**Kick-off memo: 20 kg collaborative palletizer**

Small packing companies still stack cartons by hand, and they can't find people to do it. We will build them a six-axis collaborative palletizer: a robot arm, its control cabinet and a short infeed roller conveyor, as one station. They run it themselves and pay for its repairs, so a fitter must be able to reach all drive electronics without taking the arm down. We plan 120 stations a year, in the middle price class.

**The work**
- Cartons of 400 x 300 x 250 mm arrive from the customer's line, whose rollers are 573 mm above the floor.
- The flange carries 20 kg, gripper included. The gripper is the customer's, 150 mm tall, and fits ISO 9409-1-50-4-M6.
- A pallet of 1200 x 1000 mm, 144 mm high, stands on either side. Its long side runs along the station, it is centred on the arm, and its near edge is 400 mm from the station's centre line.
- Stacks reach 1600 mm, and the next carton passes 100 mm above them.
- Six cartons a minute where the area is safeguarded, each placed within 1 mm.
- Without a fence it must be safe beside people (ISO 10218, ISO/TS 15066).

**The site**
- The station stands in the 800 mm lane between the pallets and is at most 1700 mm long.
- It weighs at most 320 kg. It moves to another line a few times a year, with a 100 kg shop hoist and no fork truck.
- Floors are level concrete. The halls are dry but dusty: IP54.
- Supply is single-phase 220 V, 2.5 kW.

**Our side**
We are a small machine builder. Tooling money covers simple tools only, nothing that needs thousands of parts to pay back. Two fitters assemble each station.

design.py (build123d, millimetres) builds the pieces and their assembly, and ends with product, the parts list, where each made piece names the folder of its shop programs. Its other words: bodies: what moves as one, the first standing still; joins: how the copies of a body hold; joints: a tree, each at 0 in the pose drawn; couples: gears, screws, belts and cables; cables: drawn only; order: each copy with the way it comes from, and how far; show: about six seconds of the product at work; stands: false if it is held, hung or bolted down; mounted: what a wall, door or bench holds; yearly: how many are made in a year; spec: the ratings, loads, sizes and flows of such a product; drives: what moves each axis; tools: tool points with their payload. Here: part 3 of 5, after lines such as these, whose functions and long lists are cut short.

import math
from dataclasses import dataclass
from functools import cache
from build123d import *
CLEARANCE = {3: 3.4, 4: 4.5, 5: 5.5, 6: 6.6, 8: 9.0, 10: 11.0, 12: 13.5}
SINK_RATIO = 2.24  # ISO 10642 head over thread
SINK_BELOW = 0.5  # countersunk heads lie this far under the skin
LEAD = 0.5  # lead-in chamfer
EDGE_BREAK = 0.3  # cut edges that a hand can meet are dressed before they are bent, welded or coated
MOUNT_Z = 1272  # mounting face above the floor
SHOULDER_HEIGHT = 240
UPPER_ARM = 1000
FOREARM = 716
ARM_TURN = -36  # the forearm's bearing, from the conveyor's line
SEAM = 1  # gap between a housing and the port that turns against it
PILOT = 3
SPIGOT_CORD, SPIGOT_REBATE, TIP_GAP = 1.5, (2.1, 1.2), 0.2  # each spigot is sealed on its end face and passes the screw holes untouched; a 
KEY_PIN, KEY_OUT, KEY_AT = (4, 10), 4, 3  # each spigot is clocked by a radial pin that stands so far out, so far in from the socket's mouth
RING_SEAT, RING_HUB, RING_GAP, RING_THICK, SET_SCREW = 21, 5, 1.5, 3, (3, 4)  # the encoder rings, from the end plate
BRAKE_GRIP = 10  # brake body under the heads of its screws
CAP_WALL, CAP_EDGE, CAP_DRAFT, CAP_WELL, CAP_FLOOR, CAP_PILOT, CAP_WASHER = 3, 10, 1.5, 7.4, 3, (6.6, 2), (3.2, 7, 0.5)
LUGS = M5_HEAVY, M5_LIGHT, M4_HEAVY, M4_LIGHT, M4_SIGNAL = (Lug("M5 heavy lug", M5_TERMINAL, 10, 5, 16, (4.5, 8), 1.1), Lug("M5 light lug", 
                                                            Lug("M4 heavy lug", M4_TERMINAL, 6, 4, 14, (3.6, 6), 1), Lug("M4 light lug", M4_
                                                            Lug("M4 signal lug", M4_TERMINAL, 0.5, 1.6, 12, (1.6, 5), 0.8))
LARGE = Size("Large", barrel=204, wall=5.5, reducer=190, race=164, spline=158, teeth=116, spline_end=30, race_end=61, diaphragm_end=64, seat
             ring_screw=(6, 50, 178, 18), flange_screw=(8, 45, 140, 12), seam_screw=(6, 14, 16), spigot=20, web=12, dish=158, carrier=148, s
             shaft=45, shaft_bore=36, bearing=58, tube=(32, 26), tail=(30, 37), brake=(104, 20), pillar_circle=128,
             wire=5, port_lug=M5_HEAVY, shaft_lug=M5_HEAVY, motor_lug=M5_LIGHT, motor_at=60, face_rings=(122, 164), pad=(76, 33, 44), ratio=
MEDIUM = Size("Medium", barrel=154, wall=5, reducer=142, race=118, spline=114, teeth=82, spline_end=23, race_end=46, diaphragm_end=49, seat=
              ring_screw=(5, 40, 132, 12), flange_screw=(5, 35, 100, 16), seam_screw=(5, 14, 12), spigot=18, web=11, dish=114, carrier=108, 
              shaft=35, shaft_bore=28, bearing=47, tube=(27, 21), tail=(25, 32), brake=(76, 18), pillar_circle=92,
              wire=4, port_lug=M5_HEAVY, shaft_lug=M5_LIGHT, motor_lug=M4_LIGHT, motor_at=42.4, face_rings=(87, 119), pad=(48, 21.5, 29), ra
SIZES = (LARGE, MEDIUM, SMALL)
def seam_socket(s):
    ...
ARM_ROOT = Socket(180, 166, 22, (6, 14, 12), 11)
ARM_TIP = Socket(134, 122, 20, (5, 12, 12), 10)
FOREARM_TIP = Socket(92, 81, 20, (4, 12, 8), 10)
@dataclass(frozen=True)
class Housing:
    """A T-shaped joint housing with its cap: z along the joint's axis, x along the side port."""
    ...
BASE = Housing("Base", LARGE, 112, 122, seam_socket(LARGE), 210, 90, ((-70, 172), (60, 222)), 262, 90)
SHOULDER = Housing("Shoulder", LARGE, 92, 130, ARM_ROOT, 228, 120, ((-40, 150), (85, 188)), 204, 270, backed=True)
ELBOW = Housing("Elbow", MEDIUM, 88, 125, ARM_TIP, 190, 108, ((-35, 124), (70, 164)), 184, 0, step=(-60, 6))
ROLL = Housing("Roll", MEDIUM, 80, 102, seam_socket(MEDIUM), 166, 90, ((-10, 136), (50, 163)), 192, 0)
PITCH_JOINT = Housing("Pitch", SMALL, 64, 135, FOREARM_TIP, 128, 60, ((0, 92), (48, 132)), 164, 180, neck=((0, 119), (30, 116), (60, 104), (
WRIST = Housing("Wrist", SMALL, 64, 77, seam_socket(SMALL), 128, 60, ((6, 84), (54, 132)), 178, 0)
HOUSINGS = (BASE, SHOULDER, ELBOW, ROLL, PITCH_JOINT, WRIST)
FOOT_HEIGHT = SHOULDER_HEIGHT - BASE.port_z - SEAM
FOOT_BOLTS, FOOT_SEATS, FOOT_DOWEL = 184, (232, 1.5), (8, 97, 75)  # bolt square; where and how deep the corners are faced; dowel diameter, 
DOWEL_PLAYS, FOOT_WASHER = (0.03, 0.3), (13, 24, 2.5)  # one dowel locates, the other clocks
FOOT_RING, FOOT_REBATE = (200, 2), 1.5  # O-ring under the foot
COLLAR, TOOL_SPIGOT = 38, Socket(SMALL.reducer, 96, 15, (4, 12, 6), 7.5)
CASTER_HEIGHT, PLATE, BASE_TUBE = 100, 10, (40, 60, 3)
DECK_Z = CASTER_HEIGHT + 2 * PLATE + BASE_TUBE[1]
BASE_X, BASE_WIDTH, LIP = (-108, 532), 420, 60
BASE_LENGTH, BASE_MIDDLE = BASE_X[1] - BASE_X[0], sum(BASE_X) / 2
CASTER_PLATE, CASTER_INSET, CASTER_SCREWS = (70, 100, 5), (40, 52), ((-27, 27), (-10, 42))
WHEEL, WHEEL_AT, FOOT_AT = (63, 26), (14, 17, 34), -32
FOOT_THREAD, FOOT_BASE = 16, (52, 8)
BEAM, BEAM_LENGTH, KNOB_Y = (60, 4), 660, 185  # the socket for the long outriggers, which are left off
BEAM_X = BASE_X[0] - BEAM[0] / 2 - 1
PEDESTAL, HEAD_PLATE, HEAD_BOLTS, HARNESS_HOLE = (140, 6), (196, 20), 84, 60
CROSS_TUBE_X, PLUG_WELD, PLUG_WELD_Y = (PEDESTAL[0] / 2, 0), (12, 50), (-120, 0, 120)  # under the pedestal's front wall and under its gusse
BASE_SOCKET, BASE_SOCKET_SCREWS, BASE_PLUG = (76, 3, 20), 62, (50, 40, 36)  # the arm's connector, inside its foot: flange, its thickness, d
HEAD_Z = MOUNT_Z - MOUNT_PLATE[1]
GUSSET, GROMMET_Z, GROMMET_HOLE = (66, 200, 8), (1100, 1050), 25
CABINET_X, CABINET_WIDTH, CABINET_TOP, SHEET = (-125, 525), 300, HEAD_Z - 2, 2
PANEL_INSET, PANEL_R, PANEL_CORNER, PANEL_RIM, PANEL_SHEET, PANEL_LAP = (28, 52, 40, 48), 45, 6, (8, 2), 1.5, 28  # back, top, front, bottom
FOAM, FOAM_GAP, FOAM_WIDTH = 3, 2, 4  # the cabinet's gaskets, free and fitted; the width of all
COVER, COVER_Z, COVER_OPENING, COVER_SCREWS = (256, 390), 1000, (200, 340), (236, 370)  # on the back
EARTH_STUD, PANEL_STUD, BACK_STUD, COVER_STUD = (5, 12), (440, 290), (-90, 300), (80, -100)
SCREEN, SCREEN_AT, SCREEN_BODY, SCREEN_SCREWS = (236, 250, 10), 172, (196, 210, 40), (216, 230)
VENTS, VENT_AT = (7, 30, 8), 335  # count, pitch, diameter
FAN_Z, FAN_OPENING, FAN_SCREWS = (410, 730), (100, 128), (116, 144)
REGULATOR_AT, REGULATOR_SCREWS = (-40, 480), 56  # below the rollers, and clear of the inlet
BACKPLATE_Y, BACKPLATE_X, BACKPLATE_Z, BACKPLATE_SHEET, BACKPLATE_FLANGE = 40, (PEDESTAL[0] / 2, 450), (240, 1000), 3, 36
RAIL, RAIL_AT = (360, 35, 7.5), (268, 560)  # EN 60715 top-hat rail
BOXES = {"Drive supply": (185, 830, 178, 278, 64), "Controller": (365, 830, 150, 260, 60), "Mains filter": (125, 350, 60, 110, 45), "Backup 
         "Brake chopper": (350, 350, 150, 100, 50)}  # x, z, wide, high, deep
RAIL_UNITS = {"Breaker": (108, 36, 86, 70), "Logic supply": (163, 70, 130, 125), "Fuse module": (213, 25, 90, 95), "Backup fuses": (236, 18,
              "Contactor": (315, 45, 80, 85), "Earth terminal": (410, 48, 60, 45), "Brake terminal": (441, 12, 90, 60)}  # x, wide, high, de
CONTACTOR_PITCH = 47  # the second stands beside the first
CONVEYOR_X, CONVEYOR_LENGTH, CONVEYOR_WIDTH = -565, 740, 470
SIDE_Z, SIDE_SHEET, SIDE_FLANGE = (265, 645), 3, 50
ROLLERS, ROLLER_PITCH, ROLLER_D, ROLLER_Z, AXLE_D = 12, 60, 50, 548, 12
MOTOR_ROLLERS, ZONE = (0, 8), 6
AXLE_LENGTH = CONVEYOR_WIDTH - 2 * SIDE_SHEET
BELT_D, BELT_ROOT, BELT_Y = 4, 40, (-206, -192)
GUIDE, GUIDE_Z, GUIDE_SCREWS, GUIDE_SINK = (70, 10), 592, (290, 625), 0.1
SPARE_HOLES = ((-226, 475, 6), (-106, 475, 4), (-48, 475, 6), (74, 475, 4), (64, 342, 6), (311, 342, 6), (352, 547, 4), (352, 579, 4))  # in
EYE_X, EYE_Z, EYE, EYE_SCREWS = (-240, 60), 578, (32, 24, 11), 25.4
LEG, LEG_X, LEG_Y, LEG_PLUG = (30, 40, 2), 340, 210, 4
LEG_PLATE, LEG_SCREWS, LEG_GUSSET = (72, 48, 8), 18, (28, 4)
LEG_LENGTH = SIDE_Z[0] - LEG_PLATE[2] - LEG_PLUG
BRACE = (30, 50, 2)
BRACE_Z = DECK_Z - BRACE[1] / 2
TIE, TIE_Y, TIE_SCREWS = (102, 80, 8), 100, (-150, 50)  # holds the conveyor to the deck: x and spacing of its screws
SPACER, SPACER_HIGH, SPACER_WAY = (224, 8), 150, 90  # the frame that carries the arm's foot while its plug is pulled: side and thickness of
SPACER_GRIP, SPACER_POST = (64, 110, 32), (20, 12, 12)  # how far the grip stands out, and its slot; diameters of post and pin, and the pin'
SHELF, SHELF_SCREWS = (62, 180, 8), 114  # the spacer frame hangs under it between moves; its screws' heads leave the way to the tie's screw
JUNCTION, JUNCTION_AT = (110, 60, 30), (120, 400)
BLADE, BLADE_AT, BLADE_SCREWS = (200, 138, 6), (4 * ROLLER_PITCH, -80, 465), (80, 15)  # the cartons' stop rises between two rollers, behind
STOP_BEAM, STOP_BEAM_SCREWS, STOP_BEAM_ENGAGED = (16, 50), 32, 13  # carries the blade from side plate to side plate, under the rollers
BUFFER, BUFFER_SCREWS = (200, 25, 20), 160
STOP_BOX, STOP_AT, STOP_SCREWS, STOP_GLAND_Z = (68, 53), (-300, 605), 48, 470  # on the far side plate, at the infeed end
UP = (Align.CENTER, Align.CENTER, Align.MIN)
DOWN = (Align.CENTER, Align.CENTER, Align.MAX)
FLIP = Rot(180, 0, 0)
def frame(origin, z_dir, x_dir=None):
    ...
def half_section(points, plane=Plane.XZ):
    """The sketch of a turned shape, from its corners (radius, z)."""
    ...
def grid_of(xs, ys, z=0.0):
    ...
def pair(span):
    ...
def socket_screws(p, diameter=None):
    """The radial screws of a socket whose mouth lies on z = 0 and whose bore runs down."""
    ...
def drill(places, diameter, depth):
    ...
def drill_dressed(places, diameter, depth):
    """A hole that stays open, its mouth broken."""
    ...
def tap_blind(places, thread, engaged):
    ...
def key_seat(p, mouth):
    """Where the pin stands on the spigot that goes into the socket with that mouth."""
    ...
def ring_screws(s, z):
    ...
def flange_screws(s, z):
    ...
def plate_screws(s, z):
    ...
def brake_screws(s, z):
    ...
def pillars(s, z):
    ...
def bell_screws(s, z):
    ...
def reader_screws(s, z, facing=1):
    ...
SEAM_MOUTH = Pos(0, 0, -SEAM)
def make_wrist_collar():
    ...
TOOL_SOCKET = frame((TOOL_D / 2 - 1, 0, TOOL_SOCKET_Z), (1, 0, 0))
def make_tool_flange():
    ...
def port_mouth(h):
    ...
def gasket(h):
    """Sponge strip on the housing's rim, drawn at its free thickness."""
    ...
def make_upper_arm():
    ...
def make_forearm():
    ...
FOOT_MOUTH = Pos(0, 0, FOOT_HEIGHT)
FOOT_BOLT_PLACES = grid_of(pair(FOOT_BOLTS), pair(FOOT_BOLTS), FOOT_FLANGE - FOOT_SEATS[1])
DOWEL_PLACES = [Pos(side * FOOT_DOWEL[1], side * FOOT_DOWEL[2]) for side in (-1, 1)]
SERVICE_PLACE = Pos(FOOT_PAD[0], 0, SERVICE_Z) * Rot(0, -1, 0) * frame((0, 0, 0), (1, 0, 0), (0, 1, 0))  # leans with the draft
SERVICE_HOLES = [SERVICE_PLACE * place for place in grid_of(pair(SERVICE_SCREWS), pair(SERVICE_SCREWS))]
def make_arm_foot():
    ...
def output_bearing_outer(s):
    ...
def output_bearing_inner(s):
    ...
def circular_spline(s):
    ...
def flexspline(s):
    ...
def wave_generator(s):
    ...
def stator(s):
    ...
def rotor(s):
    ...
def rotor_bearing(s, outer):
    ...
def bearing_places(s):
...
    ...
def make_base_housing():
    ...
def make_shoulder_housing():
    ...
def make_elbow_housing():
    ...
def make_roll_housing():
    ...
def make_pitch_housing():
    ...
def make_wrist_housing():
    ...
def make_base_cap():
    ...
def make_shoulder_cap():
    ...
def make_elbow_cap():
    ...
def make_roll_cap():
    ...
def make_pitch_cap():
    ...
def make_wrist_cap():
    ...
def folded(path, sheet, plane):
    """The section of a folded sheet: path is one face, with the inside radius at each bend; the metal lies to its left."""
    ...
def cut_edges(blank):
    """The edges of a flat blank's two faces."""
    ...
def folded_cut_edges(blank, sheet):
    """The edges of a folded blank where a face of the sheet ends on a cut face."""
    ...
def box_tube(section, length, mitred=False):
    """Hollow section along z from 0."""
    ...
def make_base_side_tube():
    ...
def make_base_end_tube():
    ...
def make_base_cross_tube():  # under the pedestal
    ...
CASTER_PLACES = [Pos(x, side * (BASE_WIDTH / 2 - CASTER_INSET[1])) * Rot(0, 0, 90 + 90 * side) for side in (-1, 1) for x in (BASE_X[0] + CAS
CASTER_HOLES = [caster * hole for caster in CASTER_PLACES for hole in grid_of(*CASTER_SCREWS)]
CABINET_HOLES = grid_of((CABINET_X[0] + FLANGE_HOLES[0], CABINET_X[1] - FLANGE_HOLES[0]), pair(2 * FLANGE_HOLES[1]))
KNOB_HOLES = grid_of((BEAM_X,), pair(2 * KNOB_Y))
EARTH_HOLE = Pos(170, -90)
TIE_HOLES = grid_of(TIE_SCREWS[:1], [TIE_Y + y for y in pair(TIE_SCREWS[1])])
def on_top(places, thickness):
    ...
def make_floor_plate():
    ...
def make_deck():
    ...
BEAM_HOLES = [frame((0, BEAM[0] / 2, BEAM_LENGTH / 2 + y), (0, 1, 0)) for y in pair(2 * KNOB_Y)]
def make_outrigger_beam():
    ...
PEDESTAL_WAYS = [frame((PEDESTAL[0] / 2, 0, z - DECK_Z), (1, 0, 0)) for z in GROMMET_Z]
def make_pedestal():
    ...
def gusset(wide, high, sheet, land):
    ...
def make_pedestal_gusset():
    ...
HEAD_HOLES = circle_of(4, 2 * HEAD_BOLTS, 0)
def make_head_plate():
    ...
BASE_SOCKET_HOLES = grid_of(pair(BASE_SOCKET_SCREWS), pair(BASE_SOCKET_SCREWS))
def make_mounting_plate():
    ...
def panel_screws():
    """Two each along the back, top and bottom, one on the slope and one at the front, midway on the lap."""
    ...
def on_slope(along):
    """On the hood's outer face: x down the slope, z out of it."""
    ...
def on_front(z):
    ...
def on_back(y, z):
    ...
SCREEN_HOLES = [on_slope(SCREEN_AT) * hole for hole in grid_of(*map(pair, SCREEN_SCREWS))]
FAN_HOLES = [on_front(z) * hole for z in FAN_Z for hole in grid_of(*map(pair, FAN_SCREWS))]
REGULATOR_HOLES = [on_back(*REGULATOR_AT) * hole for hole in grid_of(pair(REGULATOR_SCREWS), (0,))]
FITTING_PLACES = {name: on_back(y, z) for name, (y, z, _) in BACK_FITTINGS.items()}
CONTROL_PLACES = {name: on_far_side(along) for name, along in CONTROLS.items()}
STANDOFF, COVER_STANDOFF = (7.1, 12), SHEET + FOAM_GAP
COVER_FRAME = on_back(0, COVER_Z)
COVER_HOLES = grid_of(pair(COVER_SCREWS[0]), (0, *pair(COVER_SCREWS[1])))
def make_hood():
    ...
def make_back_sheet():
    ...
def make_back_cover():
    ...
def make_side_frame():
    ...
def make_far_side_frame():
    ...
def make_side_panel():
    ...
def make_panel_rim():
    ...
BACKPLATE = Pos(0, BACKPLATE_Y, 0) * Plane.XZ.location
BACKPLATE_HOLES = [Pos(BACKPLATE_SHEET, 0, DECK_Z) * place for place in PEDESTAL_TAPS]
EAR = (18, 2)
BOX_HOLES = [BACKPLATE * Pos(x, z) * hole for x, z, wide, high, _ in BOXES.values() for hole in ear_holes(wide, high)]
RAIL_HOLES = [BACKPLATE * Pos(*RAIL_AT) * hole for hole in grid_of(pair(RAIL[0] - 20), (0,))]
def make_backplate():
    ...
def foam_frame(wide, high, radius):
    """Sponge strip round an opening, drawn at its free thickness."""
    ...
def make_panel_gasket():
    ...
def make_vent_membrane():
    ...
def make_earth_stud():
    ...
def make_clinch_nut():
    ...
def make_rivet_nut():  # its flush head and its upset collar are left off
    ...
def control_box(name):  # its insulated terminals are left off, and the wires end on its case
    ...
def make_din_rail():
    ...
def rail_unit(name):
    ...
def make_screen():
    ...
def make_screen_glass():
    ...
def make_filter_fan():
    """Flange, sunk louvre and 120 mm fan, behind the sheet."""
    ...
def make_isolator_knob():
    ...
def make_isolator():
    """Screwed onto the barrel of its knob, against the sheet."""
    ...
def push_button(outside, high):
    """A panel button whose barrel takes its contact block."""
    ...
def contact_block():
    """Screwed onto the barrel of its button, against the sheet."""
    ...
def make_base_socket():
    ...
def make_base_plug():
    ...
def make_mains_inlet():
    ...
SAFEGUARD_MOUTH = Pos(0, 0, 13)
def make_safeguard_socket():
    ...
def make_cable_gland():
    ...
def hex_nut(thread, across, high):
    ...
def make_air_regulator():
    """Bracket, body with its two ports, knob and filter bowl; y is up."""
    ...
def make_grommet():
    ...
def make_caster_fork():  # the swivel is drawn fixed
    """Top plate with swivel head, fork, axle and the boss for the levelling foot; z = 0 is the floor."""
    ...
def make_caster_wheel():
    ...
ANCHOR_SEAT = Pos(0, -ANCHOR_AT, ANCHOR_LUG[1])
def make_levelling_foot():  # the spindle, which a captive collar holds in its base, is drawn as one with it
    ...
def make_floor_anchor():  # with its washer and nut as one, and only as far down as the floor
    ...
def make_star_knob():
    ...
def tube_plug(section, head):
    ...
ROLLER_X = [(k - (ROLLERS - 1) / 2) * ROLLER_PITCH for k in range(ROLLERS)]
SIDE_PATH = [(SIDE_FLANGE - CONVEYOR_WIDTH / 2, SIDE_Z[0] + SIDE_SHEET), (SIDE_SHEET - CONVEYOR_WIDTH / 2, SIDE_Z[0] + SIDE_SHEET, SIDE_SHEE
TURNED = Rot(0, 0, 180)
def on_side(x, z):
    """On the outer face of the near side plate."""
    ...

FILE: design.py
AXLE_HOLES = [on_side(x, ROLLER_Z) for x in ROLLER_X]
LEG_HOLES = grid_of(pair(2 * LEG_X), [y - LEG_Y for y in pair(LEG_SCREWS)], SIDE_Z[0] + SIDE_SHEET)
GUIDE_HOLES = [on_side(k * GUIDE_SCREWS[0], GUIDE_SCREWS[1]) * Pos(0, 0, -SIDE_SHEET) * FLIP for k in (-1, 0, 1)]  # countersunk on the cartons' side
GUIDE_SEAT = SINK_RATIO * 4 + 2 * GUIDE_SINK
EYE_HOLES = [on_side(x + dx, EYE_Z) for x in EYE_X for dx in pair(EYE_SCREWS)]
EYE_LENS, EYE_LEAD = 6, -7
JUNCTION_HOLES = [on_side(-JUNCTION_AT[0] + dx, JUNCTION_AT[1]) for dx in pair(JUNCTION[0] - 20)]
STOP_PLACE = on_side(-STOP_AT[0], STOP_AT[1])
STOP_TAPS = grid_of(pair(STOP_SCREWS), (0,))
STOP_HOLES = [STOP_PLACE * tap * Pos(0, 0, -SIDE_SHEET) * FLIP for tap in STOP_TAPS]  # countersunk on the cartons' side
STOP_GLAND = on_side(-STOP_AT[0], STOP_GLAND_Z) * Pos(0, 0, -SIDE_SHEET) * FLIP
BLADE_PLACE = frame((BLADE_AT[0] + BLADE[2] / 2, *BLADE_AT[1:]), (-1, 0, 0), (0, -1, 0))  # its z faces the cartons
BLADE_HOLES = grid_of([k * BLADE_SCREWS[0] for k in (-1, 0, 1)], BLADE_SCREWS[1:], BLADE[2])
BUFFER_PLACE, BUFFER_TAPS = Pos(0, BLADE[1] - BUFFER[1] / 2, BLADE[2]), grid_of(pair(BUFFER_SCREWS), (0,))
BUFFER_HOLES = [BUFFER_PLACE * tap for tap in BUFFER_TAPS]
STOP_BEAM_AT = (BLADE_AT[0] + (BLADE[2] + STOP_BEAM[0]) / 2, BLADE_AT[2] + STOP_BEAM[1] / 2)
STOP_BEAM_PLACE = Pos(STOP_BEAM_AT[0], 0, STOP_BEAM_AT[1])
STOP_BEAM_ENDS = [frame((0, side * AXLE_LENGTH / 2, z), (0, side, 0)) for side in (-1, 1) for z in pair(STOP_BEAM_SCREWS)]
STOP_BEAM_TAPS = [STOP_BEAM_PLACE.inverse() * BLADE_PLACE * hole * Pos(0, 0, -BLADE[2]) for hole in BLADE_HOLES]


def conveyor_side(near):
    sunk = GUIDE_HOLES if near else STOP_HOLES
    with BuildPart() as side:
        extrude(folded(SIDE_PATH, SIDE_SHEET, Plane.YZ), CONVEYOR_LENGTH / 2, both=True)
        chamfer(folded_cut_edges(side, SIDE_SHEET), EDGE_BREAK)
        drill(AXLE_HOLES, CLEARANCE[8], SIDE_SHEET)
        drill(LEG_HOLES, CLEARANCE[6], SIDE_SHEET)
        drill([on_side(STOP_BEAM_AT[0] * (1 if near else -1), STOP_BEAM_AT[1] + z) for z in pair(STOP_BEAM_SCREWS)], CLEARANCE[6], SIDE_SHEET)
        drill(sunk, CLEARANCE[4], SIDE_SHEET)
        with Locations(*sunk):
            Cone(GUIDE_SEAT / 2 - 2.6, GUIDE_SEAT / 2, 2.6, align=DOWN, mode=Mode.SUBTRACT)
        if near:
            for x, z, thread in SPARE_HOLES:
                drill_dressed([on_side(x, z)], CLEARANCE[thread], SIDE_SHEET)
            drill(EYE_HOLES, 3, SIDE_SHEET)
            drill([on_side(x, EYE_Z + dz) for x in EYE_X for dz in (EYE_LENS, EYE_LEAD)], 8, SIDE_SHEET)
        else:
            drill(JUNCTION_HOLES, CLEARANCE[4], SIDE_SHEET)
            drill([STOP_GLAND], 16.4, SIDE_SHEET)
    return side.part


def make_near_side_plate():
    return conveyor_side(True)


def make_far_side_plate():
    return conveyor_side(False)


GUIDE_BORES = grid_of([k * GUIDE_SCREWS[0] for k in (-1, 0, 1)], (GUIDE_SCREWS[1] - GUIDE_Z - GUIDE[0] / 2,), GUIDE[1] / 2)


def make_side_guide():
    with BuildPart() as guide:
        Box(CONVEYOR_LENGTH, *GUIDE)
        drill(GUIDE_BORES, 4, GUIDE[1])
    return guide.part


def make_stop_beam():
    with BuildPart() as beam:
        Box(STOP_BEAM[0], AXLE_LENGTH, STOP_BEAM[1])
        tap_blind(STOP_BEAM_ENDS, 6, STOP_BEAM_ENGAGED)
        drill(STOP_BEAM_TAPS, 6, STOP_BEAM[0])
    return beam.part


def make_stop_blade():
    with BuildPart() as blade:
        with BuildSketch():
            RectangleRounded(*BLADE[:2], 3, align=(Align.CENTER, Align.MIN))
        extrude(amount=BLADE[2])
        drill(BLADE_HOLES + BUFFER_HOLES, CLEARANCE[6], BLADE[2])
    return blade.part


def make_carton_buffer():
    with BuildPart() as rail:
        Box(*BUFFER, align=UP)
        fillet(rail.edges().filter_by(Axis.X).group_by(Axis.Z)[-1], 8)
        drill([tap * FLIP for tap in BUFFER_TAPS], 6, 12)
    return rail.part


def make_leg():
    return box_tube(LEG, LEG_LENGTH)


BRACE_LENGTH = 2 * LEG_Y - LEG[1]
BRACE_VENT = frame((0, -BRACE[1] / 2, BRACE_LENGTH / 2), (0, -1, 0))


def make_leg_brace():
    with BuildPart() as brace:
        add(box_tube(BRACE, BRACE_LENGTH))
        drill([BRACE_VENT], 4, BRACE[2])  # vent for welding
    return brace.part


TIE_X = CONVEYOR_X + LEG_X - BRACE[0] / 2 + 4  # a fillet's room in from the brace's far edge


def make_conveyor_tie():
    with BuildPart() as tie:
        with BuildSketch():
            with Locations((TIE_X + TIE[0] / 2, TIE_Y)):
                RectangleRounded(*TIE[:2], 6)
        extrude(amount=TIE[2])
        drill(on_top(TIE_HOLES, TIE[2]), CLEARANCE[8], TIE[2])
    return tie.part


SPACER_END = -SPACER[0] / 2 - SPACER_GRIP[0]  # the grip's outer edge, from the foot's middle
SPACER_TAPS = grid_of((SPACER_END + 16,), pair(SHELF_SCREWS))
SPACER_POSTS = grid_of(pair(FOOT_BOLTS), pair(FOOT_BOLTS), SPACER[1])
SPACER_X = CONVEYOR_X - LEG_X + BRACE[0] / 2 + 6 - SPACER_END  # stowed beside the brace, posts down
SPACER_PLACE = Pos(SPACER_X, 0, DECK_Z) * FLIP
SHELF_X = CONVEYOR_X - LEG_X - BRACE[0] / 2 + 4
SHELF_HOLES = grid_of((SPACER_X + SPACER_END + 16,), pair(SHELF_SCREWS))


def make_spacer_plate():
    side, thick = SPACER
    with BuildPart() as plate:
        with BuildSketch():
            with Locations((-SPACER_GRIP[0] / 2, 0)):
                RectangleRounded(side + SPACER_GRIP[0], side, 10)
            with Locations((side / 2, 0)):  # passes the base socket and its plug
                RectangleRounded(side + SPACER_WAY, SPACER_WAY, 10, mode=Mode.SUBTRACT)
            with Locations((-(side + SPACER_GRIP[0]) / 2, 0)):
                SlotOverall(*SPACER_GRIP[1:], rotation=90, mode=Mode.SUBTRACT)
        extrude(amount=thick)
        chamfer(cut_edges(plate), EDGE_BREAK)
        drill(on_top(DOWEL_PLACES, thick), FOOT_DOWEL[0] + 1, thick)  # in use it sits over the mounting plate's dowels
        drill(on_top(SPACER_TAPS, thick), 8, thick)
    return plate.part


def make_spacer_post():
    r, pin, high = SPACER_POST[0] / 2, SPACER_POST[1] / 2, SPACER_HIGH - SPACER[1]
    top = high + SPACER_POST[2]
    with BuildPart() as post:
        revolve(half_section([(0, 0), (r, 0), (r, high, LEAD), (pin, high), (pin, top, 2), (0, top)]), Axis.Z)
    return post.part


def make_spacer_shelf():
    with BuildPart() as shelf:
        with BuildSketch():
            with Locations((SHELF_X + SHELF[0] / 2, 0)):
                RectangleRounded(*SHELF[:2], 6)
        extrude(amount=SHELF[2])
        chamfer(cut_edges(shelf), EDGE_BREAK)
        drill(on_top(SHELF_HOLES, SHELF[2]), CLEARANCE[8], SHELF[2])
    return shelf.part


LEG_PLATE_HOLES = grid_of((0,), pair(LEG_SCREWS), LEG_PLATE[2])


def make_leg_plate():
    with BuildPart() as plate:
        with BuildSketch():
            with Locations((LEG_PLATE[0] / 2 - LEG[0] / 2 - 6, 0)):
                RectangleRounded(*LEG_PLATE[:2], 3)
        extrude(amount=LEG_PLATE[2])
        drill(LEG_PLATE_HOLES, 6, LEG_PLATE[2])
    return plate.part


def make_leg_gusset():
    return gusset(LEG_GUSSET[0], *LEG_GUSSET, 4)


SHELL_ENDS = (-AXLE_LENGTH / 2 + 3, AXLE_LENGTH / 2 - 10)


def roller_shell():
    """Sleeved tube with two belt grooves and a bearing head at each end, along z."""
    r, root, (z0, z1), bore = ROLLER_D / 2, BELT_ROOT / 2, SHELL_ENDS, AXLE_D / 2 + 0.04
    grooves = [p for y in BELT_Y for p in ((r, y - 3), (root, y - 2.3), (root, y + 2.3), (r, y + 3))]
    with BuildPart() as shell:
        revolve(half_section([(bore, z0), (r, z0, 1), *grooves, (r, z1, 1), (bore, z1), (bore, z1 - 16), (r - 2, z1 - 16), (r - 2, z0 + 48), (bore, z0 + 48)]), Axis.Z)
    return shell.part


def roller_axle(motor):
    r, half, (z0, z1) = AXLE_D / 2, AXLE_LENGTH / 2, SHELL_ENDS
    drive = [(r + 2, -60), (21, -60), (21, z1 - 18), (r + 2, z1 - 18)] if motor else []
    with BuildPart() as axle:
        revolve(half_section([(0, -half), (r, -half, LEAD), (r, z0 + 48.2), (r + 2, z0 + 48.2), *drive, (r + 2, z1 - 16.2), (r, z1 - 16.2), (r, half, LEAD), (0, half)]), Axis.Z)
        drill([Pos(0, 0, half), Pos(0, 0, -half) * FLIP], 8, 17)
    return axle.part


def make_roller_belt():
    r = (BELT_ROOT + BELT_D) / 2
    with BuildPart() as belt:
        with BuildSketch(Plane.YZ):
            with Locations(*grid_of(pair(2 * r), (0,))):
                Circle(BELT_D / 2)
        extrude(amount=ROLLER_PITCH)
        for x, way in ((0, 1), (ROLLER_PITCH, -1)):
            with BuildSketch(Plane.YZ.offset(x)):
                with Locations((way * r, 0)):
                    Circle(BELT_D / 2)
            revolve(axis=Axis((x, 0, 0), (0, 0, 1)), revolution_arc=180)
    return belt.part


def make_photo_eye():
    with BuildPart() as eye:
        Box(*EYE, align=UP)
        chamfer(eye.edges().group_by(Axis.Z)[-1], 1)
        with Locations((0, EYE_LENS), (0, EYE_LEAD)):
            Cylinder(3.5, SIDE_SHEET, align=DOWN)
        drill(grid_of(pair(EYE_SCREWS), (0,), EYE[2]), CLEARANCE[3], EYE[2])
    return eye.part


def make_junction_box():
    with BuildPart() as unit:
        Box(*JUNCTION, align=UP)
        chamfer(unit.edges().group_by(Axis.Z)[-1], 2)
        drill([hole * FLIP for hole in grid_of(pair(JUNCTION[0] - 20), (0,))], 4, 12)
    return unit.part


def make_stop_box():
    with BuildPart() as unit:
        with BuildSketch():
            RectangleRounded(STOP_BOX[0], STOP_BOX[0], 5)
        extrude(amount=STOP_BOX[1])
        chamfer(unit.edges().group_by(Axis.Z)[-1], 2)
        with Locations(frame((0, -STOP_BOX[0] / 2, STOP_BOX[1] / 2 + 6), (0, -1, 0))):  # its gland
            Cylinder(10, 18, align=UP)
        drill([tap * FLIP for tap in STOP_TAPS], 4, 12)
    return unit.part


def make_stop_button():
    with BuildPart() as button:
        revolve(half_section([(0, 0), (15, 0), (15, 10), (9, 12), (9, 18), (20, 18), (20, 32, 5), (0, 32)]), Axis.Z)
    return button.part

# ================================================================ where everything stands
@dataclass(frozen=True)
class Joint:
    name: str
    shell: Housing
    place: Location  # of the housing
    holder: str  # the body that the housing belongs to
    output: str  # the body that the output flange belongs to
    travel: tuple
    rated: float
    peak: float
    speed: float

    size = property(lambda j: j.shell.size)
    number = property(lambda j: HOUSINGS.index(j.shell))
    axis = property(lambda j: j.place.z_axis.direction)
    port = property(lambda j: j.place * port_mouth(j.shell))
    output_place = property(lambda j: j.place * Rot(0, 0, j.shell.mark - ARM_TURN * (j.output == "station")))
    ring_place = property(lambda j: j.place * Rot(0, 0, 180 * (j.shell is BASE)))  # the output ring's set screw faces the housing's open side
    rotor = property(lambda j: f"{j.name} rotor")
    port_lug = property(lambda j: j.size.shaft_lug if j.number % 2 else j.size.port_lug)  # the second joint of a size is fed through the first one's shaft


ARM = Pos(0, 0, MOUNT_Z) * Rot(0, 0, ARM_TURN)
ARM_PLANE = BASE.port_length + SEAM + SHOULDER.port_z
FOREARM_PLANE = ARM_PLANE - ELBOW.port_z - SEAM - ROLL.port_length
WRIST_OFFSET = FOREARM_PLANE + PITCH_JOINT.port_z + SEAM + WRIST.port_length
ELBOW_Z = SHOULDER_HEIGHT + UPPER_ARM
JOINTS = J1, J2, J3, J4, J5, J6 = (
    Joint("J1", BASE, ARM * frame((0, 0, FOOT_HEIGHT + SEAM), (0, 0, 1), (0, -1, 0)), "shoulder", "station", (-175, 175), 790, 1070, 120),
    Joint("J2", SHOULDER, ARM * frame((0, SHOULDER.port_z - ARM_PLANE, SHOULDER_HEIGHT), (0, -1, 0), (0, 0, 1)), "upper arm", "shoulder", (-175, 175), 790, 1070, 120),
    Joint("J3", ELBOW, ARM * frame((0, ELBOW.port_z - ARM_PLANE, ELBOW_Z), (0, -1, 0), (0, 0, -1)), "upper arm", "elbow", (-250, 70), 280, 459, 120),
    Joint("J4", ROLL, ARM * frame((-ROLL.port_z, -FOREARM_PLANE, ELBOW_Z), (1, 0, 0), (0, -1, 0)), "elbow", "forearm", (-175, 175), 280, 459, 180),
    Joint("J5", PITCH_JOINT, ARM * frame((-FOREARM, -FOREARM_PLANE - PITCH_JOINT.port_z, ELBOW_Z), (0, 1, 0), (1, 0, 0)), "forearm", "wrist", (-85, 265), 100, 204, 180),
    Joint("J6", WRIST, ARM * frame((-FOREARM, -WRIST_OFFSET, ELBOW_Z - WRIST.port_z), (0, 0, 1), (0, 1, 0)), "wrist", "flange", (-175, 175), 100, 204, 180))
CHAIN = ("station", "shoulder", "upper arm", "elbow", "forearm", "wrist", "flange")
FOOT = Pos(0, 0, MOUNT_Z)
UPPER_ARM_PLACE = J2.port
FOREARM_PLACE = J4.place * Pos(0, 0, -SEAM) * FLIP
TOOL_PLACE = J6.place * Pos(0, 0, -COLLAR)
CONVEYOR = Pos(CONVEYOR_X, 0, 0)
ALONG_Y = Rot(-90, 0, 0)  # a piece's z along +y
UPRIGHT = Plane.XZ.location  # a piece's x and y along x and z
LEG_PLACES = [CONVEYOR * end * Pos(-LEG_X, y) for end in (Pos(), TURNED) for y in pair(2 * LEG_Y)]
BELTS = [k for k in range(ROLLERS - 1) if (k + 1) % ZONE]  # each runs from roller k to the next
IDLERS = [k for k in range(ROLLERS) if k not in MOTOR_ROLLERS]
TUBE_Z = CASTER_HEIGHT + PLATE + BASE_TUBE[1] / 2
BEAM_PLACE = Pos(BEAM_X, BEAM_LENGTH / 2, DECK_Z - PLATE - BEAM[0] / 2) * UPRIGHT
SIDE_Y, PANEL_Y = CABINET_WIDTH / 2, CABINET_WIDTH / 2 + FOAM_GAP + PANEL_RIM[0]
COVER_PLACE = COVER_FRAME * Pos(0, 0, FOAM_GAP)
GLANDS = [*(FITTING_PLACES[f"{name} gland"] for name in ("Stop", "Conveyor", "Signal")), CONVEYOR * TURNED * STOP_GLAND]
SAFEGUARD_PLACE = FITTING_PLACES["Safeguard socket"]
GLAND_NUTS = [gland * Pos(0, 0, -sheet - 5) for gland, sheet in zip((*GLANDS, SAFEGUARD_PLACE), (SHEET, SHEET, SHEET, SIDE_SHEET, SHEET))]
RAIL_COPIES = [f"{name}-{k + 1}" for name in RAIL_UNITS for k in range(2 if name == "Contactor" else 1)]
# The earth studs of both panels, the cover and the shell: on the outer face, pointing in, and the sheet's thickness
EARTH_POINTS = [*((frame((PANEL_STUD[0], side * (PANEL_Y + PANEL_SHEET), PANEL_STUD[1]), (0, -side, 0)), PANEL_SHEET) for side in (-1, 1)),
                (COVER_PLACE * Pos(*COVER_STUD, PANEL_SHEET) * FLIP, PANEL_SHEET), (on_back(*BACK_STUD) * FLIP, SHEET)]
EARTH_SEATS = [stud * Pos(0, 0, sheet) for stud, sheet in EARTH_POINTS]


def roller_place(k):
    return CONVEYOR * Pos(ROLLER_X[k], 0, ROLLER_Z) * ALONG_Y


def both_sides(y):
    """The places of the side panels' screws at that distance from the middle, facing outward."""
    return [Pos(0, side * y, 0) * UPRIGHT * screw * (FLIP if side > 0 else Pos()) for side in (-1, 1) for screw in panel_screws()]


def outward(places, by):
    return [place * Pos(0, 0, by) for place in places]


def from_behind(places, by):
    return [place * Pos(0, 0, -by) * FLIP for place in places]


def within(place, places):
    return [place * p for p in places]


def per_joint(s, places=(Pos(),)):
    return [j.place * place for j in JOINTS if j.size is s for place in places]


def per_output(s, places=(Pos(),)):
    return [j.output_place * place for j in JOINTS if j.size is s for place in places]


def ring_place(p, mouth):
    """Where a spigot's O-ring lies in the socket with that mouth."""
    return mouth * Pos(0, 0, SPIGOT_REBATE[1] / 2 - p.depth)


def key_place(p, mouth):
    return key_seat(p, mouth) * Pos(0, 0, KEY_OUT - KEY_PIN[1])


KEY_PLACES = [*(key_place(seam_socket(j.size), j.output_place * SEAM_MOUTH) for j in JOINTS[:5]), key_place(TOOL_SPIGOT, TOOL_PLACE * FLIP),
              *(key_place(j.shell.port, j.port) for j in (J2, J3, J5))]


def all_joints(places):
    return [j.place * place for j in JOINTS for place in places(j.size)]


def onward_lug(j):
    return M4_SIGNAL if j is J6 else j.size.shaft_lug


def power_fittings(j):
    """Name and place of each terminal, lug, screw and tie of a joint's power wires; behind J6 only the bus and the tool's 0 V go on."""
    s, z = j.size, j.size.board_top
    onward = shaft_terminals(s, z)[1:] if j is J6 else shaft_terminals(s, z)
    lugs = [(lug, place * Pos(0, 0, lug.terminal.high)) for lug, places in ((j.port_lug, port_terminals(s, z)), (onward_lug(j), onward), (s.motor_lug, motor_terminals(s, z))) for place in places]
    return [*((kind.name, place) for kind, place in terminals(s, z)), *((lug.name, place) for lug, place in lugs),
            *((f"{lug.terminal.name} screw", place * Pos(0, 0, lug.sheet)) for lug, place in lugs), *((f"{s.name} cable tie", place) for place in tie_places(s, z))]


POWER_FITTINGS = [(j, name, j.place * place) for j in JOINTS for name, place in power_fittings(j)]


def fitting_places(piece):
    return [place for _, name, place in POWER_FITTINGS if name == piece]


# Where each kind of screw sits, in the order of its copies; all in the arm are set with threadlocker
SCREWS = {
    **{f"{s.name} ring screw": per_joint(s, ring_screws(s, s.spline_end + PILOT)) for s in SIZES},
    **{f"{s.name} flange screw": per_output(s, flange_screws(s, s.dish_floor)) for s in SIZES},
    "Large seam screw": within(FOOT * FOOT_MOUTH, socket_screws(BASE.port)) + within(J1.port, socket_screws(BASE.port)),
    "Medium seam screw": within(J4.port, socket_screws(ROLL.port)) + within(FOREARM_PLACE * FLIP, socket_screws(ROLL.port)),
    "Small seam screw": within(J6.port, socket_screws(WRIST.port)),
    "Arm root screw": within(J2.port, socket_screws(ARM_ROOT)),
    "Arm tip screw": within(J3.port, socket_screws(ARM_TIP)),
    "Forearm screw": within(J5.port, socket_screws(FOREARM_TIP)),
    "Tool flange screw": within(TOOL_PLACE * FLIP, socket_screws(TOOL_SPIGOT)),
    "End plate screw": all_joints(lambda s: plate_screws(s, s.plate_rim)),
    "Encoder housing screw": all_joints(lambda s: bell_screws(s, s.bell_rim)),
    "Reader screw": all_joints(lambda s: reader_screws(s, s.reader, -1)),
    "Ring set screw": [place * head for j in JOINTS for place, head in zip((j.place, j.ring_place), ring_set_screws(j.size))],
    "Brake screw": all_joints(lambda s: brake_screws(s, s.plate_end + BRAKE_GRIP)),
    "Cap screw": all_joints(lambda s: pillars(s, s.pillar_top + CAP_FLOOR + CAP_WASHER[2])),
    "Service socket screw": within(FOOT, outward(SERVICE_HOLES, 3)),
    "Foot bolt": within(FOOT, outward(FOOT_BOLT_PLACES, FOOT_WASHER[2])),
    "Plate bolt": on_top(HEAD_HOLES, MOUNT_Z - SINK_BELOW),
    "Caster screw": from_behind(on_top(CASTER_HOLES, CASTER_HEIGHT), CASTER_PLATE[2]),
    "Cabinet screw": on_top(CABINET_HOLES, DECK_Z + SHEET),
    "Earth screw": on_top([EARTH_HOLE], DECK_Z + 1),
    "Backplate screw": BACKPLATE_HOLES,
    "Control screw": outward(BOX_HOLES, EAR[1]) + outward(RAIL_HOLES, 1),
    "Screen screw": from_behind(SCREEN_HOLES, SHEET),
    "Fan screw": FAN_HOLES,
    "Regulator screw": from_behind(REGULATOR_HOLES, SHEET),
    "Panel screw": both_sides(PANEL_Y + PANEL_SHEET),
    "Cover screw": within(COVER_PLACE, on_top(COVER_HOLES, PANEL_SHEET)),
    "Leg screw": within(CONVEYOR, LEG_HOLES) + within(CONVEYOR * TURNED, LEG_HOLES),
    "Axle screw": within(CONVEYOR, AXLE_HOLES) + within(CONVEYOR * TURNED, AXLE_HOLES),
    "Guide screw": within(CONVEYOR, outward(GUIDE_HOLES, -GUIDE_SINK)),
    "Eye screw": within(CONVEYOR, outward(EYE_HOLES, EYE[2])),
    "Junction screw": within(CONVEYOR * TURNED, JUNCTION_HOLES),
    "Stop screw": within(CONVEYOR * TURNED, outward(STOP_HOLES, -GUIDE_SINK)),
    "Buffer screw": within(CONVEYOR * BLADE_PLACE, from_behind(BUFFER_HOLES, BLADE[2])),
    "Blade screw": within(CONVEYOR * BLADE_PLACE, BLADE_HOLES),
    "Stop beam screw": within(CONVEYOR * STOP_BEAM_PLACE, outward(STOP_BEAM_ENDS, SIDE_SHEET)),
    "Tie screw": on_top(TIE_HOLES, DECK_Z + TIE[2]),
    "Spacer screw": on_top(SHELF_HOLES, DECK_Z + SHELF[2]),
    "Base socket screw": on_top(BASE_SOCKET_HOLES, MOUNT_Z + BASE_SOCKET[1]),
}
STANDARDS = {"ISO4762": cap_screw, "ISO10642": sunk_screw, "ISO7380": button_screw, "ISO4026": set_screw}
SCREW_SIZES = {
    **{f"{s.name} ring screw": ("ISO4762", *s.ring_screw[:2]) for s in SIZES},
    **{f"{s.name} flange screw": ("ISO4762", *s.flange_screw[:2]) for s in SIZES},
    **{f"{s.name} seam screw": ("ISO10642", *s.seam_screw[:2]) for s in SIZES},
    "Arm root screw": ("ISO10642", *ARM_ROOT.screw[:2]), "Arm tip screw": ("ISO10642", *ARM_TIP.screw[:2]), "Forearm screw": ("ISO10642", *FOREARM_TIP.screw[:2]),
    "Tool flange screw": ("ISO10642", *TOOL_SPIGOT.screw[:2]), "End plate screw": ("ISO4762", 3, 12), "Brake screw": ("ISO4762", 3, 16), "Cap screw": ("ISO4762", 3, 8),
    "Encoder housing screw": ("ISO4762", 3, 45), "Reader screw": ("ISO4762", 3, 6), "Ring set screw": ("ISO4026", *SET_SCREW),
    "Service socket screw": ("ISO4762", 3, 12), "Foot bolt": ("ISO4762", 12, 40), "Plate bolt": ("ISO10642", 12, 40), "Caster screw": ("ISO4762", 6, 14), "Cabinet screw": ("ISO4762", 6, 10),
    "Earth screw": ("ISO4762", 6, 10), "Backplate screw": ("ISO4762", 6, 10), "Control screw": ("ISO7380", 4, 8), "Screen screw": ("ISO7380", 4, 8), "Fan screw": ("ISO7380", 4, 10),
    "Regulator screw": ("ISO7380", 4, 8), "Panel screw": ("ISO7380", 5, 10), "Leg screw": ("ISO4762", 6, 12), "Axle screw": ("ISO7380", 8, 16), "Guide screw": ("ISO10642", 4, 12),
    "Eye screw": ("ISO4762", 3, 14), "Junction screw": ("ISO7380", 4, 12), "Stop screw": ("ISO10642", 4, 12), "Cover screw": ("ISO7380", 4, 6),
    "Buffer screw": ("ISO7380", 6, 16), "Blade screw": ("ISO4762", 6, 20), "Stop beam screw": ("ISO7380", 6, 16), "Tie screw": ("ISO4762", 8, 16), "Spacer screw": ("ISO4762", 8, 16), "Base socket screw": ("ISO4762", 4, 10)}


def put(piece, places):
    return [place * piece for place in places]


def screws(name):
    standard, thread, length = SCREW_SIZES[name]
    return put(STANDARDS[standard](thread, length), SCREWS[name])


if __name__ == "__main__":
    assembly = Compound(children=[
        Pos(0, 0, CASTER_HEIGHT) * make_floor_plate(),  # Floor plate-1
        *put(make_base_side_tube(), [Pos(BASE_MIDDLE, 0, TUBE_Z) * end * frame((-BASE_LENGTH / 2, (BASE_TUBE[0] - BASE_WIDTH) / 2, 0), (1, 0, 0), (0, 1, 0)) for end in (Pos(), TURNED)]),  # Base side tube
        *put(make_base_end_tube(), [Pos(BASE_MIDDLE, 0, TUBE_Z) * end * Pos((BASE_TUBE[0] - BASE_LENGTH) / 2, -BASE_WIDTH / 2, 0) * ALONG_Y for end in (Pos(), TURNED)]),  # Base end tube
        *put(make_base_cross_tube(), [Pos(x, BASE_TUBE[0] - BASE_WIDTH / 2, TUBE_Z) * ALONG_Y for x in CROSS_TUBE_X]),  # Base cross tube
        Pos(0, 0, DECK_Z - PLATE) * make_deck(),  # Deck-1
        Pos(0, 0, DECK_Z) * make_pedestal(),  # Pedestal-1
        *put(make_pedestal_gusset(), [Rot(0, 0, turn) * Pos(PEDESTAL[0] / 2, GUSSET[2] / 2, DECK_Z) * UPRIGHT for turn in (90, 270)]),  # Pedestal gusset
        Pos(0, 0, HEAD_Z - HEAD_PLATE[1]) * make_head_plate(),  # Head plate-1
        Pos(0, 0, HEAD_Z) * make_mounting_plate(),  # Mounting plate-1
        FOOT * make_base_socket(),  # Base socket-1
        FOOT * make_base_plug(),  # Base plug-1
        *put(dowel(FOOT_DOWEL[0], 20), on_top(DOWEL_PLACES, MOUNT_Z - 12)),  # Dowel
        *put(make_grommet(), on_top(PEDESTAL_WAYS, DECK_Z)),  # Grommet
        *put(make_caster_fork(), CASTER_PLACES),  # Caster fork
        *put(make_caster_wheel(), [place * Pos(*WHEEL_AT) * ALONG_Y for place in CASTER_PLACES]),  # Caster wheel
        *put(make_levelling_foot(), [place * Pos(0, FOOT_AT) for place in CASTER_PLACES]),  # Levelling foot
        *put(hex_nut(FOOT_THREAD, 24, 8), [place * Pos(0, FOOT_AT, CASTER_HEIGHT - 42) for place in CASTER_PLACES]),  # Lock nut
        *put(make_floor_anchor(), [place * Pos(0, FOOT_AT) * ANCHOR_SEAT for place in CASTER_PLACES]),  # Floor anchor
        BEAM_PLACE * make_outrigger_beam(),  # Outrigger beam-1
        *put(tube_plug((BEAM[0], *BEAM), 3), [BEAM_PLACE, BEAM_PLACE * Pos(0, 0, BEAM_LENGTH) * FLIP]),  # Beam plug
        *put(make_rivet_nut(), within(BEAM_PLACE, BEAM_HOLES)),  # Rivet nut
        *put(make_star_knob(), on_top(KNOB_HOLES, DECK_Z)),  # Star knob
        Pos(0, 0, DECK_Z) * EARTH_HOLE * washer(6.4, 12, 1),  # Earth lug-1
        make_backplate(),  # Backplate-1
        *put(make_clinch_nut(), from_behind(BOX_HOLES + RAIL_HOLES, BACKPLATE_SHEET)),  # Clinch nut
        BACKPLATE * Pos(*RAIL_AT) * make_din_rail(),  # DIN rail-1
        BACKPLATE * Pos(*BOXES["Drive supply"][:2]) * control_box("Drive supply"),  # Drive supply-1
        BACKPLATE * Pos(*BOXES["Controller"][:2]) * control_box("Controller"),  # Controller-1
        BACKPLATE * Pos(*BOXES["Mains filter"][:2]) * control_box("Mains filter"),  # Mains filter-1
        BACKPLATE * Pos(*BOXES["Backup supply"][:2]) * control_box("Backup supply"),  # Backup supply-1
        BACKPLATE * Pos(*BOXES["Brake chopper"][:2]) * control_box("Brake chopper"),  # Brake chopper-1
        BACKPLATE * Pos(RAIL_UNITS["Breaker"][0], RAIL_AT[1]) * rail_unit("Breaker"),  # Breaker-1
        BACKPLATE * Pos(RAIL_UNITS["Logic supply"][0], RAIL_AT[1]) * rail_unit("Logic supply"),  # Logic supply-1
        BACKPLATE * Pos(RAIL_UNITS["Safety relay"][0], RAIL_AT[1]) * rail_unit("Safety relay"),  # Safety relay-1
        BACKPLATE * Pos(RAIL_UNITS["Fuse module"][0], RAIL_AT[1]) * rail_unit("Fuse module"),  # Fuse module-1
        BACKPLATE * Pos(RAIL_UNITS["Backup fuses"][0], RAIL_AT[1]) * rail_unit("Backup fuses"),  # Backup fuses-1
        *put(rail_unit("Contactor"), [BACKPLATE * Pos(RAIL_UNITS["Contactor"][0] + k * CONTACTOR_PITCH, RAIL_AT[1]) for k in (0, 1)]),  # Contactor
        BACKPLATE * Pos(RAIL_UNITS["Earth terminal"][0], RAIL_AT[1]) * rail_unit("Earth terminal"),  # Earth terminal-1
        BACKPLATE * Pos(RAIL_UNITS["Brake terminal"][0], RAIL_AT[1]) * rail_unit("Brake terminal"),  # Brake terminal-1
        make_hood(),  # Hood-1
        make_back_sheet(),  # Back sheet-1
        Pos(0, SHEET - SIDE_Y, 0) * UPRIGHT * make_side_frame(),  # Side frame-1
        Pos(0, SIDE_Y, 0) * UPRIGHT * make_far_side_frame(),  # Far side frame-1
        *put(washer(5, *STANDOFF), both_sides(SIDE_Y - SHEET)),  # Clinch standoff
        *put(make_side_panel(), [Pos(0, y, 0) * UPRIGHT for y in (-PANEL_Y, PANEL_Y + PANEL_SHEET)]),  # Side panel
        *put(make_panel_rim(), [Pos(0, y, 0) * UPRIGHT for y in (-SIDE_Y - FOAM_GAP, PANEL_Y)]),  # Panel rim
        *put(make_panel_gasket(), [Pos(0, y, 0) * UPRIGHT for y in (-SIDE_Y, SIDE_Y + FOAM)]),  # Panel gasket
        COVER_PLACE * make_back_cover(),  # Back cover-1
        *put(washer(4, STANDOFF[0], COVER_STANDOFF), within(COVER_FRAME, on_top(COVER_HOLES, -SHEET))),  # Cover standoff
        COVER_FRAME * foam_frame(*(side + 4 for side in COVER_OPENING), PANEL_CORNER),  # Cover gasket-1
        Pos(0, 0, CABINET_TOP) * foam_frame(HEAD_PLATE[0] + 5, HEAD_PLATE[0] + 5, 10),  # Top gasket-1
        on_slope(VENT_AT) * Pos(0, 0, -SHEET) * make_vent_membrane(),  # Vent membrane-1
        *put(make_earth_stud(), [stud for stud, _ in EARTH_POINTS]),  # Earth stud
        *put(washer(5.3, 10, 1), EARTH_SEATS),  # Strap lug
        *put(hex_nut(EARTH_STUD[0], 8, 4.7), outward(EARTH_SEATS, 1)),  # Earth nut
        on_slope(SCREEN_AT) * make_screen(),  # Screen-1
        on_slope(SCREEN_AT) * make_screen_glass(),  # Screen glass-1
        on_front(FAN_Z[0]) * Pos(0, 0, -SHEET) * make_filter_fan(),  # Filter fan-1
        on_front(FAN_Z[1]) * Pos(0, 0, -SHEET) * make_filter_fan(),  # Exhaust fan-1
        CONTROL_PLACES["Isolator"] * make_isolator_knob(),  # Isolator knob-1
        CONTROL_PLACES["Isolator"] * Pos(0, 0, -SHEET) * make_isolator(),  # Isolator-1
        CONTROL_PLACES["Stop"] * push_button(40, 32),  # Panel stop button-1
        CONTROL_PLACES["Stop"] * Pos(0, 0, -SHEET) * contact_block(),  # Stop contacts-1
        CONTROL_PLACES["Release"] * push_button(22, 26),  # Release button-1
        CONTROL_PLACES["Release"] * Pos(0, 0, -SHEET) * contact_block(),  # Release contacts-1
        CONTROL_PLACES["Reset"] * push_button(22, 26),  # Reset button-1
        CONTROL_PLACES["Reset"] * Pos(0, 0, -SHEET) * contact_block(),  # Reset contacts-1
        SAFEGUARD_PLACE * make_safeguard_socket(),  # Safeguard socket-1
        SAFEGUARD_PLACE * SAFEGUARD_MOUTH * round_plug(),  # Bridging plug-1
        FITTING_PLACES["Mains inlet"] * make_mains_inlet(),  # Mains inlet-1
        FITTING_PLACES["Mains inlet"] * Pos(0, 0, -SHEET - 7) * hex_nut(32, 39, 7),  # Inlet nut-1
        *put(make_cable_gland(), GLANDS),  # Cable gland
        *put(hex_nut(16, 22, 5), GLAND_NUTS),  # Gland nut
        on_back(*REGULATOR_AT) * make_air_regulator(),  # Air regulator-1
        *screws("Plate bolt"),  # Plate bolt
        *screws("Caster screw"),  # Caster screw
        *screws("Cabinet screw"),  # Cabinet screw
        *screws("Earth screw"),  # Earth screw
        *screws("Backplate screw"),  # Backplate screw
        *screws("Control screw"),  # Control screw
        *screws("Screen screw"),  # Screen screw
        *screws("Fan screw"),  # Fan screw
        *screws("Regulator screw"),  # Regulator screw
        *screws("Panel screw"),  # Panel screw
        *screws("Cover screw"),  # Cover screw
        *screws("Base socket screw"),  # Base socket screw
        CONVEYOR * make_near_side_plate(),  # Near side plate-1
        CONVEYOR * TURNED * make_far_side_plate(),  # Far side plate-1
        CONVEYOR * on_side(0, GUIDE_Z + GUIDE[0] / 2) * Pos(0, 0, GUIDE[1] / 2) * make_side_guide(),  # Side guide-1
        CONVEYOR * STOP_BEAM_PLACE * make_stop_beam(),  # Stop beam-1
        CONVEYOR * BLADE_PLACE * make_stop_blade(),  # Stop blade-1
        CONVEYOR * BLADE_PLACE * BUFFER_PLACE * make_carton_buffer(),  # Carton buffer-1
        *screws("Stop beam screw"),  # Stop beam screw
        *screws("Blade screw"),  # Blade screw
        *screws("Buffer screw"),  # Buffer screw
        *put(make_leg(), outward(LEG_PLACES, LEG_PLUG)),  # Leg
        *put(tube_plug(LEG, LEG_PLUG), outward(LEG_PLACES, LEG_PLUG)),  # Leg plug
        *put(make_leg_plate(), outward(LEG_PLACES, LEG_PLUG + LEG_LENGTH)),  # Leg plate
        *put(make_leg_gusset(), [place * Pos(LEG[0] / 2, -LEG_GUSSET[1] / 2, LEG_PLUG + LEG_LENGTH) * ALONG_Y for place in LEG_PLACES]),  # Leg gusset
        *put(make_leg_brace(), [CONVEYOR * Pos(x, BRACE_LENGTH / 2, BRACE_Z) * UPRIGHT for x in pair(2 * LEG_X)]),  # Leg brace
        Pos(0, 0, DECK_Z) * make_conveyor_tie(),  # Conveyor tie-1
        *screws("Tie screw"),  # Tie screw
        Pos(0, 0, DECK_Z) * make_spacer_shelf(),  # Spacer shelf-1
        SPACER_PLACE * make_spacer_plate(),  # Spacer plate-1
        *put(make_spacer_post(), within(SPACER_PLACE, SPACER_POSTS)),  # Spacer post
        *screws("Spacer screw"),  # Spacer screw
        *put(roller_axle(False), map(roller_place, IDLERS)),  # Roller axle
        *put(roller_shell(), map(roller_place, IDLERS)),  # Roller
        *put(roller_axle(True), map(roller_place, MOTOR_ROLLERS)),  # Motor roller axle
        *put(roller_shell(), map(roller_place, MOTOR_ROLLERS)),  # Motor roller
        *put(make_roller_belt(), [roller_place(k) * Pos(0, 0, BELT_Y[k % 2]) for k in BELTS]),  # Roller belt
        *put(make_photo_eye(), [CONVEYOR * on_side(x, EYE_Z) for x in EYE_X]),  # Photo eye
        CONVEYOR * Pos(JUNCTION_AT[0], AXLE_LENGTH / 2, JUNCTION_AT[1]) * UPRIGHT * make_junction_box(),  # Junction box-1
        CONVEYOR * TURNED * STOP_PLACE * make_stop_box(),  # Stop box-1
        CONVEYOR * TURNED * STOP_PLACE * Pos(0, 0, STOP_BOX[1]) * make_stop_button(),  # Stop button-1
        *screws("Stop screw"),  # Stop screw
        *screws("Leg screw"),  # Leg screw
        *screws("Axle screw"),  # Axle screw
        *screws("Guide screw"),  # Guide screw
        *screws("Eye screw"),  # Eye screw
        *screws("Junction screw"),  # Junction screw
        FOOT * make_arm_foot(),  # Arm foot-1
        FOOT * Pos(0, 0, FOOT_REBATE / 2) * o_ring(FOOT_RING[0] + 2 * FOOT_RING[1], FOOT_RING[1]),  # Foot ring-1
        FOOT * SERVICE_PLACE * make_service_socket(),  # Service socket-1
        FOOT * SERVICE_PLACE * SERVICE_REAR * round_plug(),  # Service plug-1
        J1.place * make_base_housing(),  # Base housing-1
        J1.place * gasket(BASE),  # Base gasket-1
        J1.place * make_base_cap(),  # Base cap-1
        J2.place * make_shoulder_housing(),  # Shoulder housing-1
        J2.place * gasket(SHOULDER),  # Shoulder gasket-1
        J2.place * make_shoulder_cap(),  # Shoulder cap-1
        J3.place * make_elbow_housing(),  # Elbow housing-1
        J3.place * gasket(ELBOW),  # Elbow gasket-1
        J3.place * make_elbow_cap(),  # Elbow cap-1
        J4.place * make_roll_housing(),  # Roll housing-1
        J4.place * gasket(ROLL),  # Roll gasket-1
        J4.place * make_roll_cap(),  # Roll cap-1
        J5.place * make_pitch_housing(),  # Pitch housing-1
        J5.place * gasket(PITCH_JOINT),  # Pitch gasket-1

        J5.place * make_pitch_cap(),  # Pitch cap-1
        J6.place * make_wrist_housing(),  # Wrist housing-1
        J6.place * gasket(WRIST),  # Wrist gasket-1
        J6.place * make_wrist_cap(),  # Wrist cap-1
        UPPER_ARM_PLACE * make_upper_arm(),  # Upper arm-1
        FOREARM_PLACE * make_forearm(),  # Forearm-1
        ring_place(ARM_ROOT, J2.port) * spigot_ring(ARM_ROOT.bore),  # Arm root ring-1
        ring_place(ARM_TIP, J3.port) * spigot_ring(ARM_TIP.bore),  # Arm tip ring-1
        ring_place(FOREARM_TIP, J5.port) * spigot_ring(FOREARM_TIP.bore),  # Forearm ring-1
        ring_place(TOOL_SPIGOT, TOOL_PLACE * FLIP) * spigot_ring(TOOL_SPIGOT.bore),  # Tool flange ring-1
        J6.place * make_wrist_collar(),  # Wrist collar-1
        TOOL_PLACE * make_tool_flange(),  # Tool flange-1
        TOOL_PLACE * TOOL_SOCKET * make_tool_socket(),  # Tool socket-1
        *put(make_large_output_flange(), per_output(LARGE)),  # Large output flange
        *put(make_large_motor_carrier(), per_joint(LARGE)),  # Large motor carrier
        *put(make_large_end_plate(), per_joint(LARGE)),  # Large end plate
        *put(make_large_encoder_housing(), per_joint(LARGE)),  # Large encoder housing
        *put(make_large_rotor_shaft(), per_joint(LARGE)),  # Large rotor shaft
        *put(make_large_cable_tube(), per_joint(LARGE)),  # Large cable tube
        *put(make_large_drive_board(), per_joint(LARGE, [Pos(0, 0, LARGE.board)])),  # Large drive board
        *put(output_bearing_outer(LARGE), per_joint(LARGE)),  # Large output bearing outer ring
        *put(output_bearing_inner(LARGE), per_output(LARGE)),  # Large output bearing inner ring
        *put(circular_spline(LARGE), per_output(LARGE)),  # Large circular spline
        *put(flexspline(LARGE), per_joint(LARGE)),  # Large flexspline
        *put(wave_generator(LARGE), per_joint(LARGE)),  # Large wave generator
        *put(stator(LARGE), per_joint(LARGE)),  # Large stator
        *put(rotor(LARGE), per_joint(LARGE)),  # Large rotor
        *put(wave_spring(LARGE), per_joint(LARGE)),  # Large wave spring
        *put(motor_seal(LARGE), per_joint(LARGE)),  # Large motor seal
        *put(nose_seal(LARGE), per_joint(LARGE)),  # Large nose seal
        *put(seam_ring(LARGE), per_joint(LARGE)),  # Large seam ring
        *put(wear_sleeve(LARGE), per_joint(LARGE)),  # Large wear sleeve
        *put(cable_liner(LARGE), per_joint(LARGE)),  # Large cable liner
        *put(spigot_ring(LARGE.reducer), per_joint(LARGE, [ring_place(seam_socket(LARGE), SEAM_MOUTH)])),  # Large spigot ring
        *put(brake_body(LARGE), per_joint(LARGE)),  # Large brake
        *put(brake_disc(LARGE), per_joint(LARGE)),  # Large brake disc
        *put(brake_hub(LARGE), per_joint(LARGE)),  # Large brake hub
        *put(motor_ring(LARGE), per_joint(LARGE)),  # Large motor encoder ring
        *put(output_ring(LARGE), [j.ring_place for j in JOINTS if j.size is LARGE]),  # Large output encoder ring
        *put(encoder_reader(LARGE), per_joint(LARGE)),  # Large encoder reader
        *put(rotor_bearing(LARGE, True), per_joint(LARGE, bearing_places(LARGE))),  # Large rotor bearing outer ring
        *put(rotor_bearing(LARGE, False), per_joint(LARGE, bearing_places(LARGE))),  # Large rotor bearing inner ring
        *put(tail_bearing(LARGE, True), per_joint(LARGE)),  # Large tail bearing outer ring
        *put(tail_bearing(LARGE, False), per_joint(LARGE)),  # Large tail bearing inner ring
        *put(thermal_pad(LARGE), per_joint(LARGE)),  # Large thermal pad
        *put(power_tie(LARGE), fitting_places("Large cable tie")),  # Large cable tie
        *put(face_ring(LARGE, 0), per_joint(LARGE, [face_ring_place(LARGE, 0)])),  # Large flange ring
        *put(face_ring(LARGE, 1), per_joint(LARGE, [face_ring_place(LARGE, 1)])),  # Large carrier ring
        *screws("Large ring screw"),  # Large ring screw
        *screws("Large flange screw"),  # Large flange screw
        *screws("Large seam screw"),  # Large seam screw
        *put(make_medium_output_flange(), per_output(MEDIUM)),  # Medium output flange
        *put(make_medium_motor_carrier(), per_joint(MEDIUM)),  # Medium motor carrier
        *put(make_medium_end_plate(), per_joint(MEDIUM)),  # Medium end plate
        *put(make_medium_encoder_housing(), per_joint(MEDIUM)),  # Medium encoder housing
        *put(make_medium_rotor_shaft(), per_joint(MEDIUM)),  # Medium rotor shaft
        *put(make_medium_cable_tube(), per_joint(MEDIUM)),  # Medium cable tube
        *put(make_medium_drive_board(), per_joint(MEDIUM, [Pos(0, 0, MEDIUM.board)])),  # Medium drive board
        *put(output_bearing_outer(MEDIUM), per_joint(MEDIUM)),  # Medium output bearing outer ring
        *put(output_bearing_inner(MEDIUM), per_output(MEDIUM)),  # Medium output bearing inner ring
        *put(circular_spline(MEDIUM), per_output(MEDIUM)),  # Medium circular spline
        *put(flexspline(MEDIUM), per_joint(MEDIUM)),  # Medium flexspline
        *put(wave_generator(MEDIUM), per_joint(MEDIUM)),  # Medium wave generator
        *put(stator(MEDIUM), per_joint(MEDIUM)),  # Medium stator
        *put(rotor(MEDIUM), per_joint(MEDIUM)),  # Medium rotor
        *put(wave_spring(MEDIUM), per_joint(MEDIUM)),  # Medium wave spring
        *put(motor_seal(MEDIUM), per_joint(MEDIUM)),  # Medium motor seal
        *put(nose_seal(MEDIUM), per_joint(MEDIUM)),  # Medium nose seal
        *put(seam_ring(MEDIUM), per_joint(MEDIUM)),  # Medium seam ring
        *put(wear_sleeve(MEDIUM), per_joint(MEDIUM)),  # Medium wear sleeve
        *put(cable_liner(MEDIUM), per_joint(MEDIUM)),  # Medium cable liner
        *put(spigot_ring(MEDIUM.reducer), per_joint(MEDIUM, [ring_place(seam_socket(MEDIUM), SEAM_MOUTH)])),  # Medium spigot ring
        *put(brake_body(MEDIUM), per_joint(MEDIUM)),  # Medium brake
        *put(brake_disc(MEDIUM), per_joint(MEDIUM)),  # Medium brake disc
        *put(brake_hub(MEDIUM), per_joint(MEDIUM)),  # Medium brake hub
        *put(motor_ring(MEDIUM), per_joint(MEDIUM)),  # Medium motor encoder ring
        *put(output_ring(MEDIUM), [j.ring_place for j in JOINTS if j.size is MEDIUM]),  # Medium output encoder ring
        *put(encoder_reader(MEDIUM), per_joint(MEDIUM)),  # Medium encoder reader
        *put(rotor_bearing(MEDIUM, True), per_joint(MEDIUM, bearing_places(MEDIUM))),  # Medium rotor bearing outer ring
        *put(rotor_bearing(MEDIUM, False), per_joint(MEDIUM, bearing_places(MEDIUM))),  # Medium rotor bearing inner ring
        *put(tail_bearing(MEDIUM, True), per_joint(MEDIUM)),  # Medium tail bearing outer ring
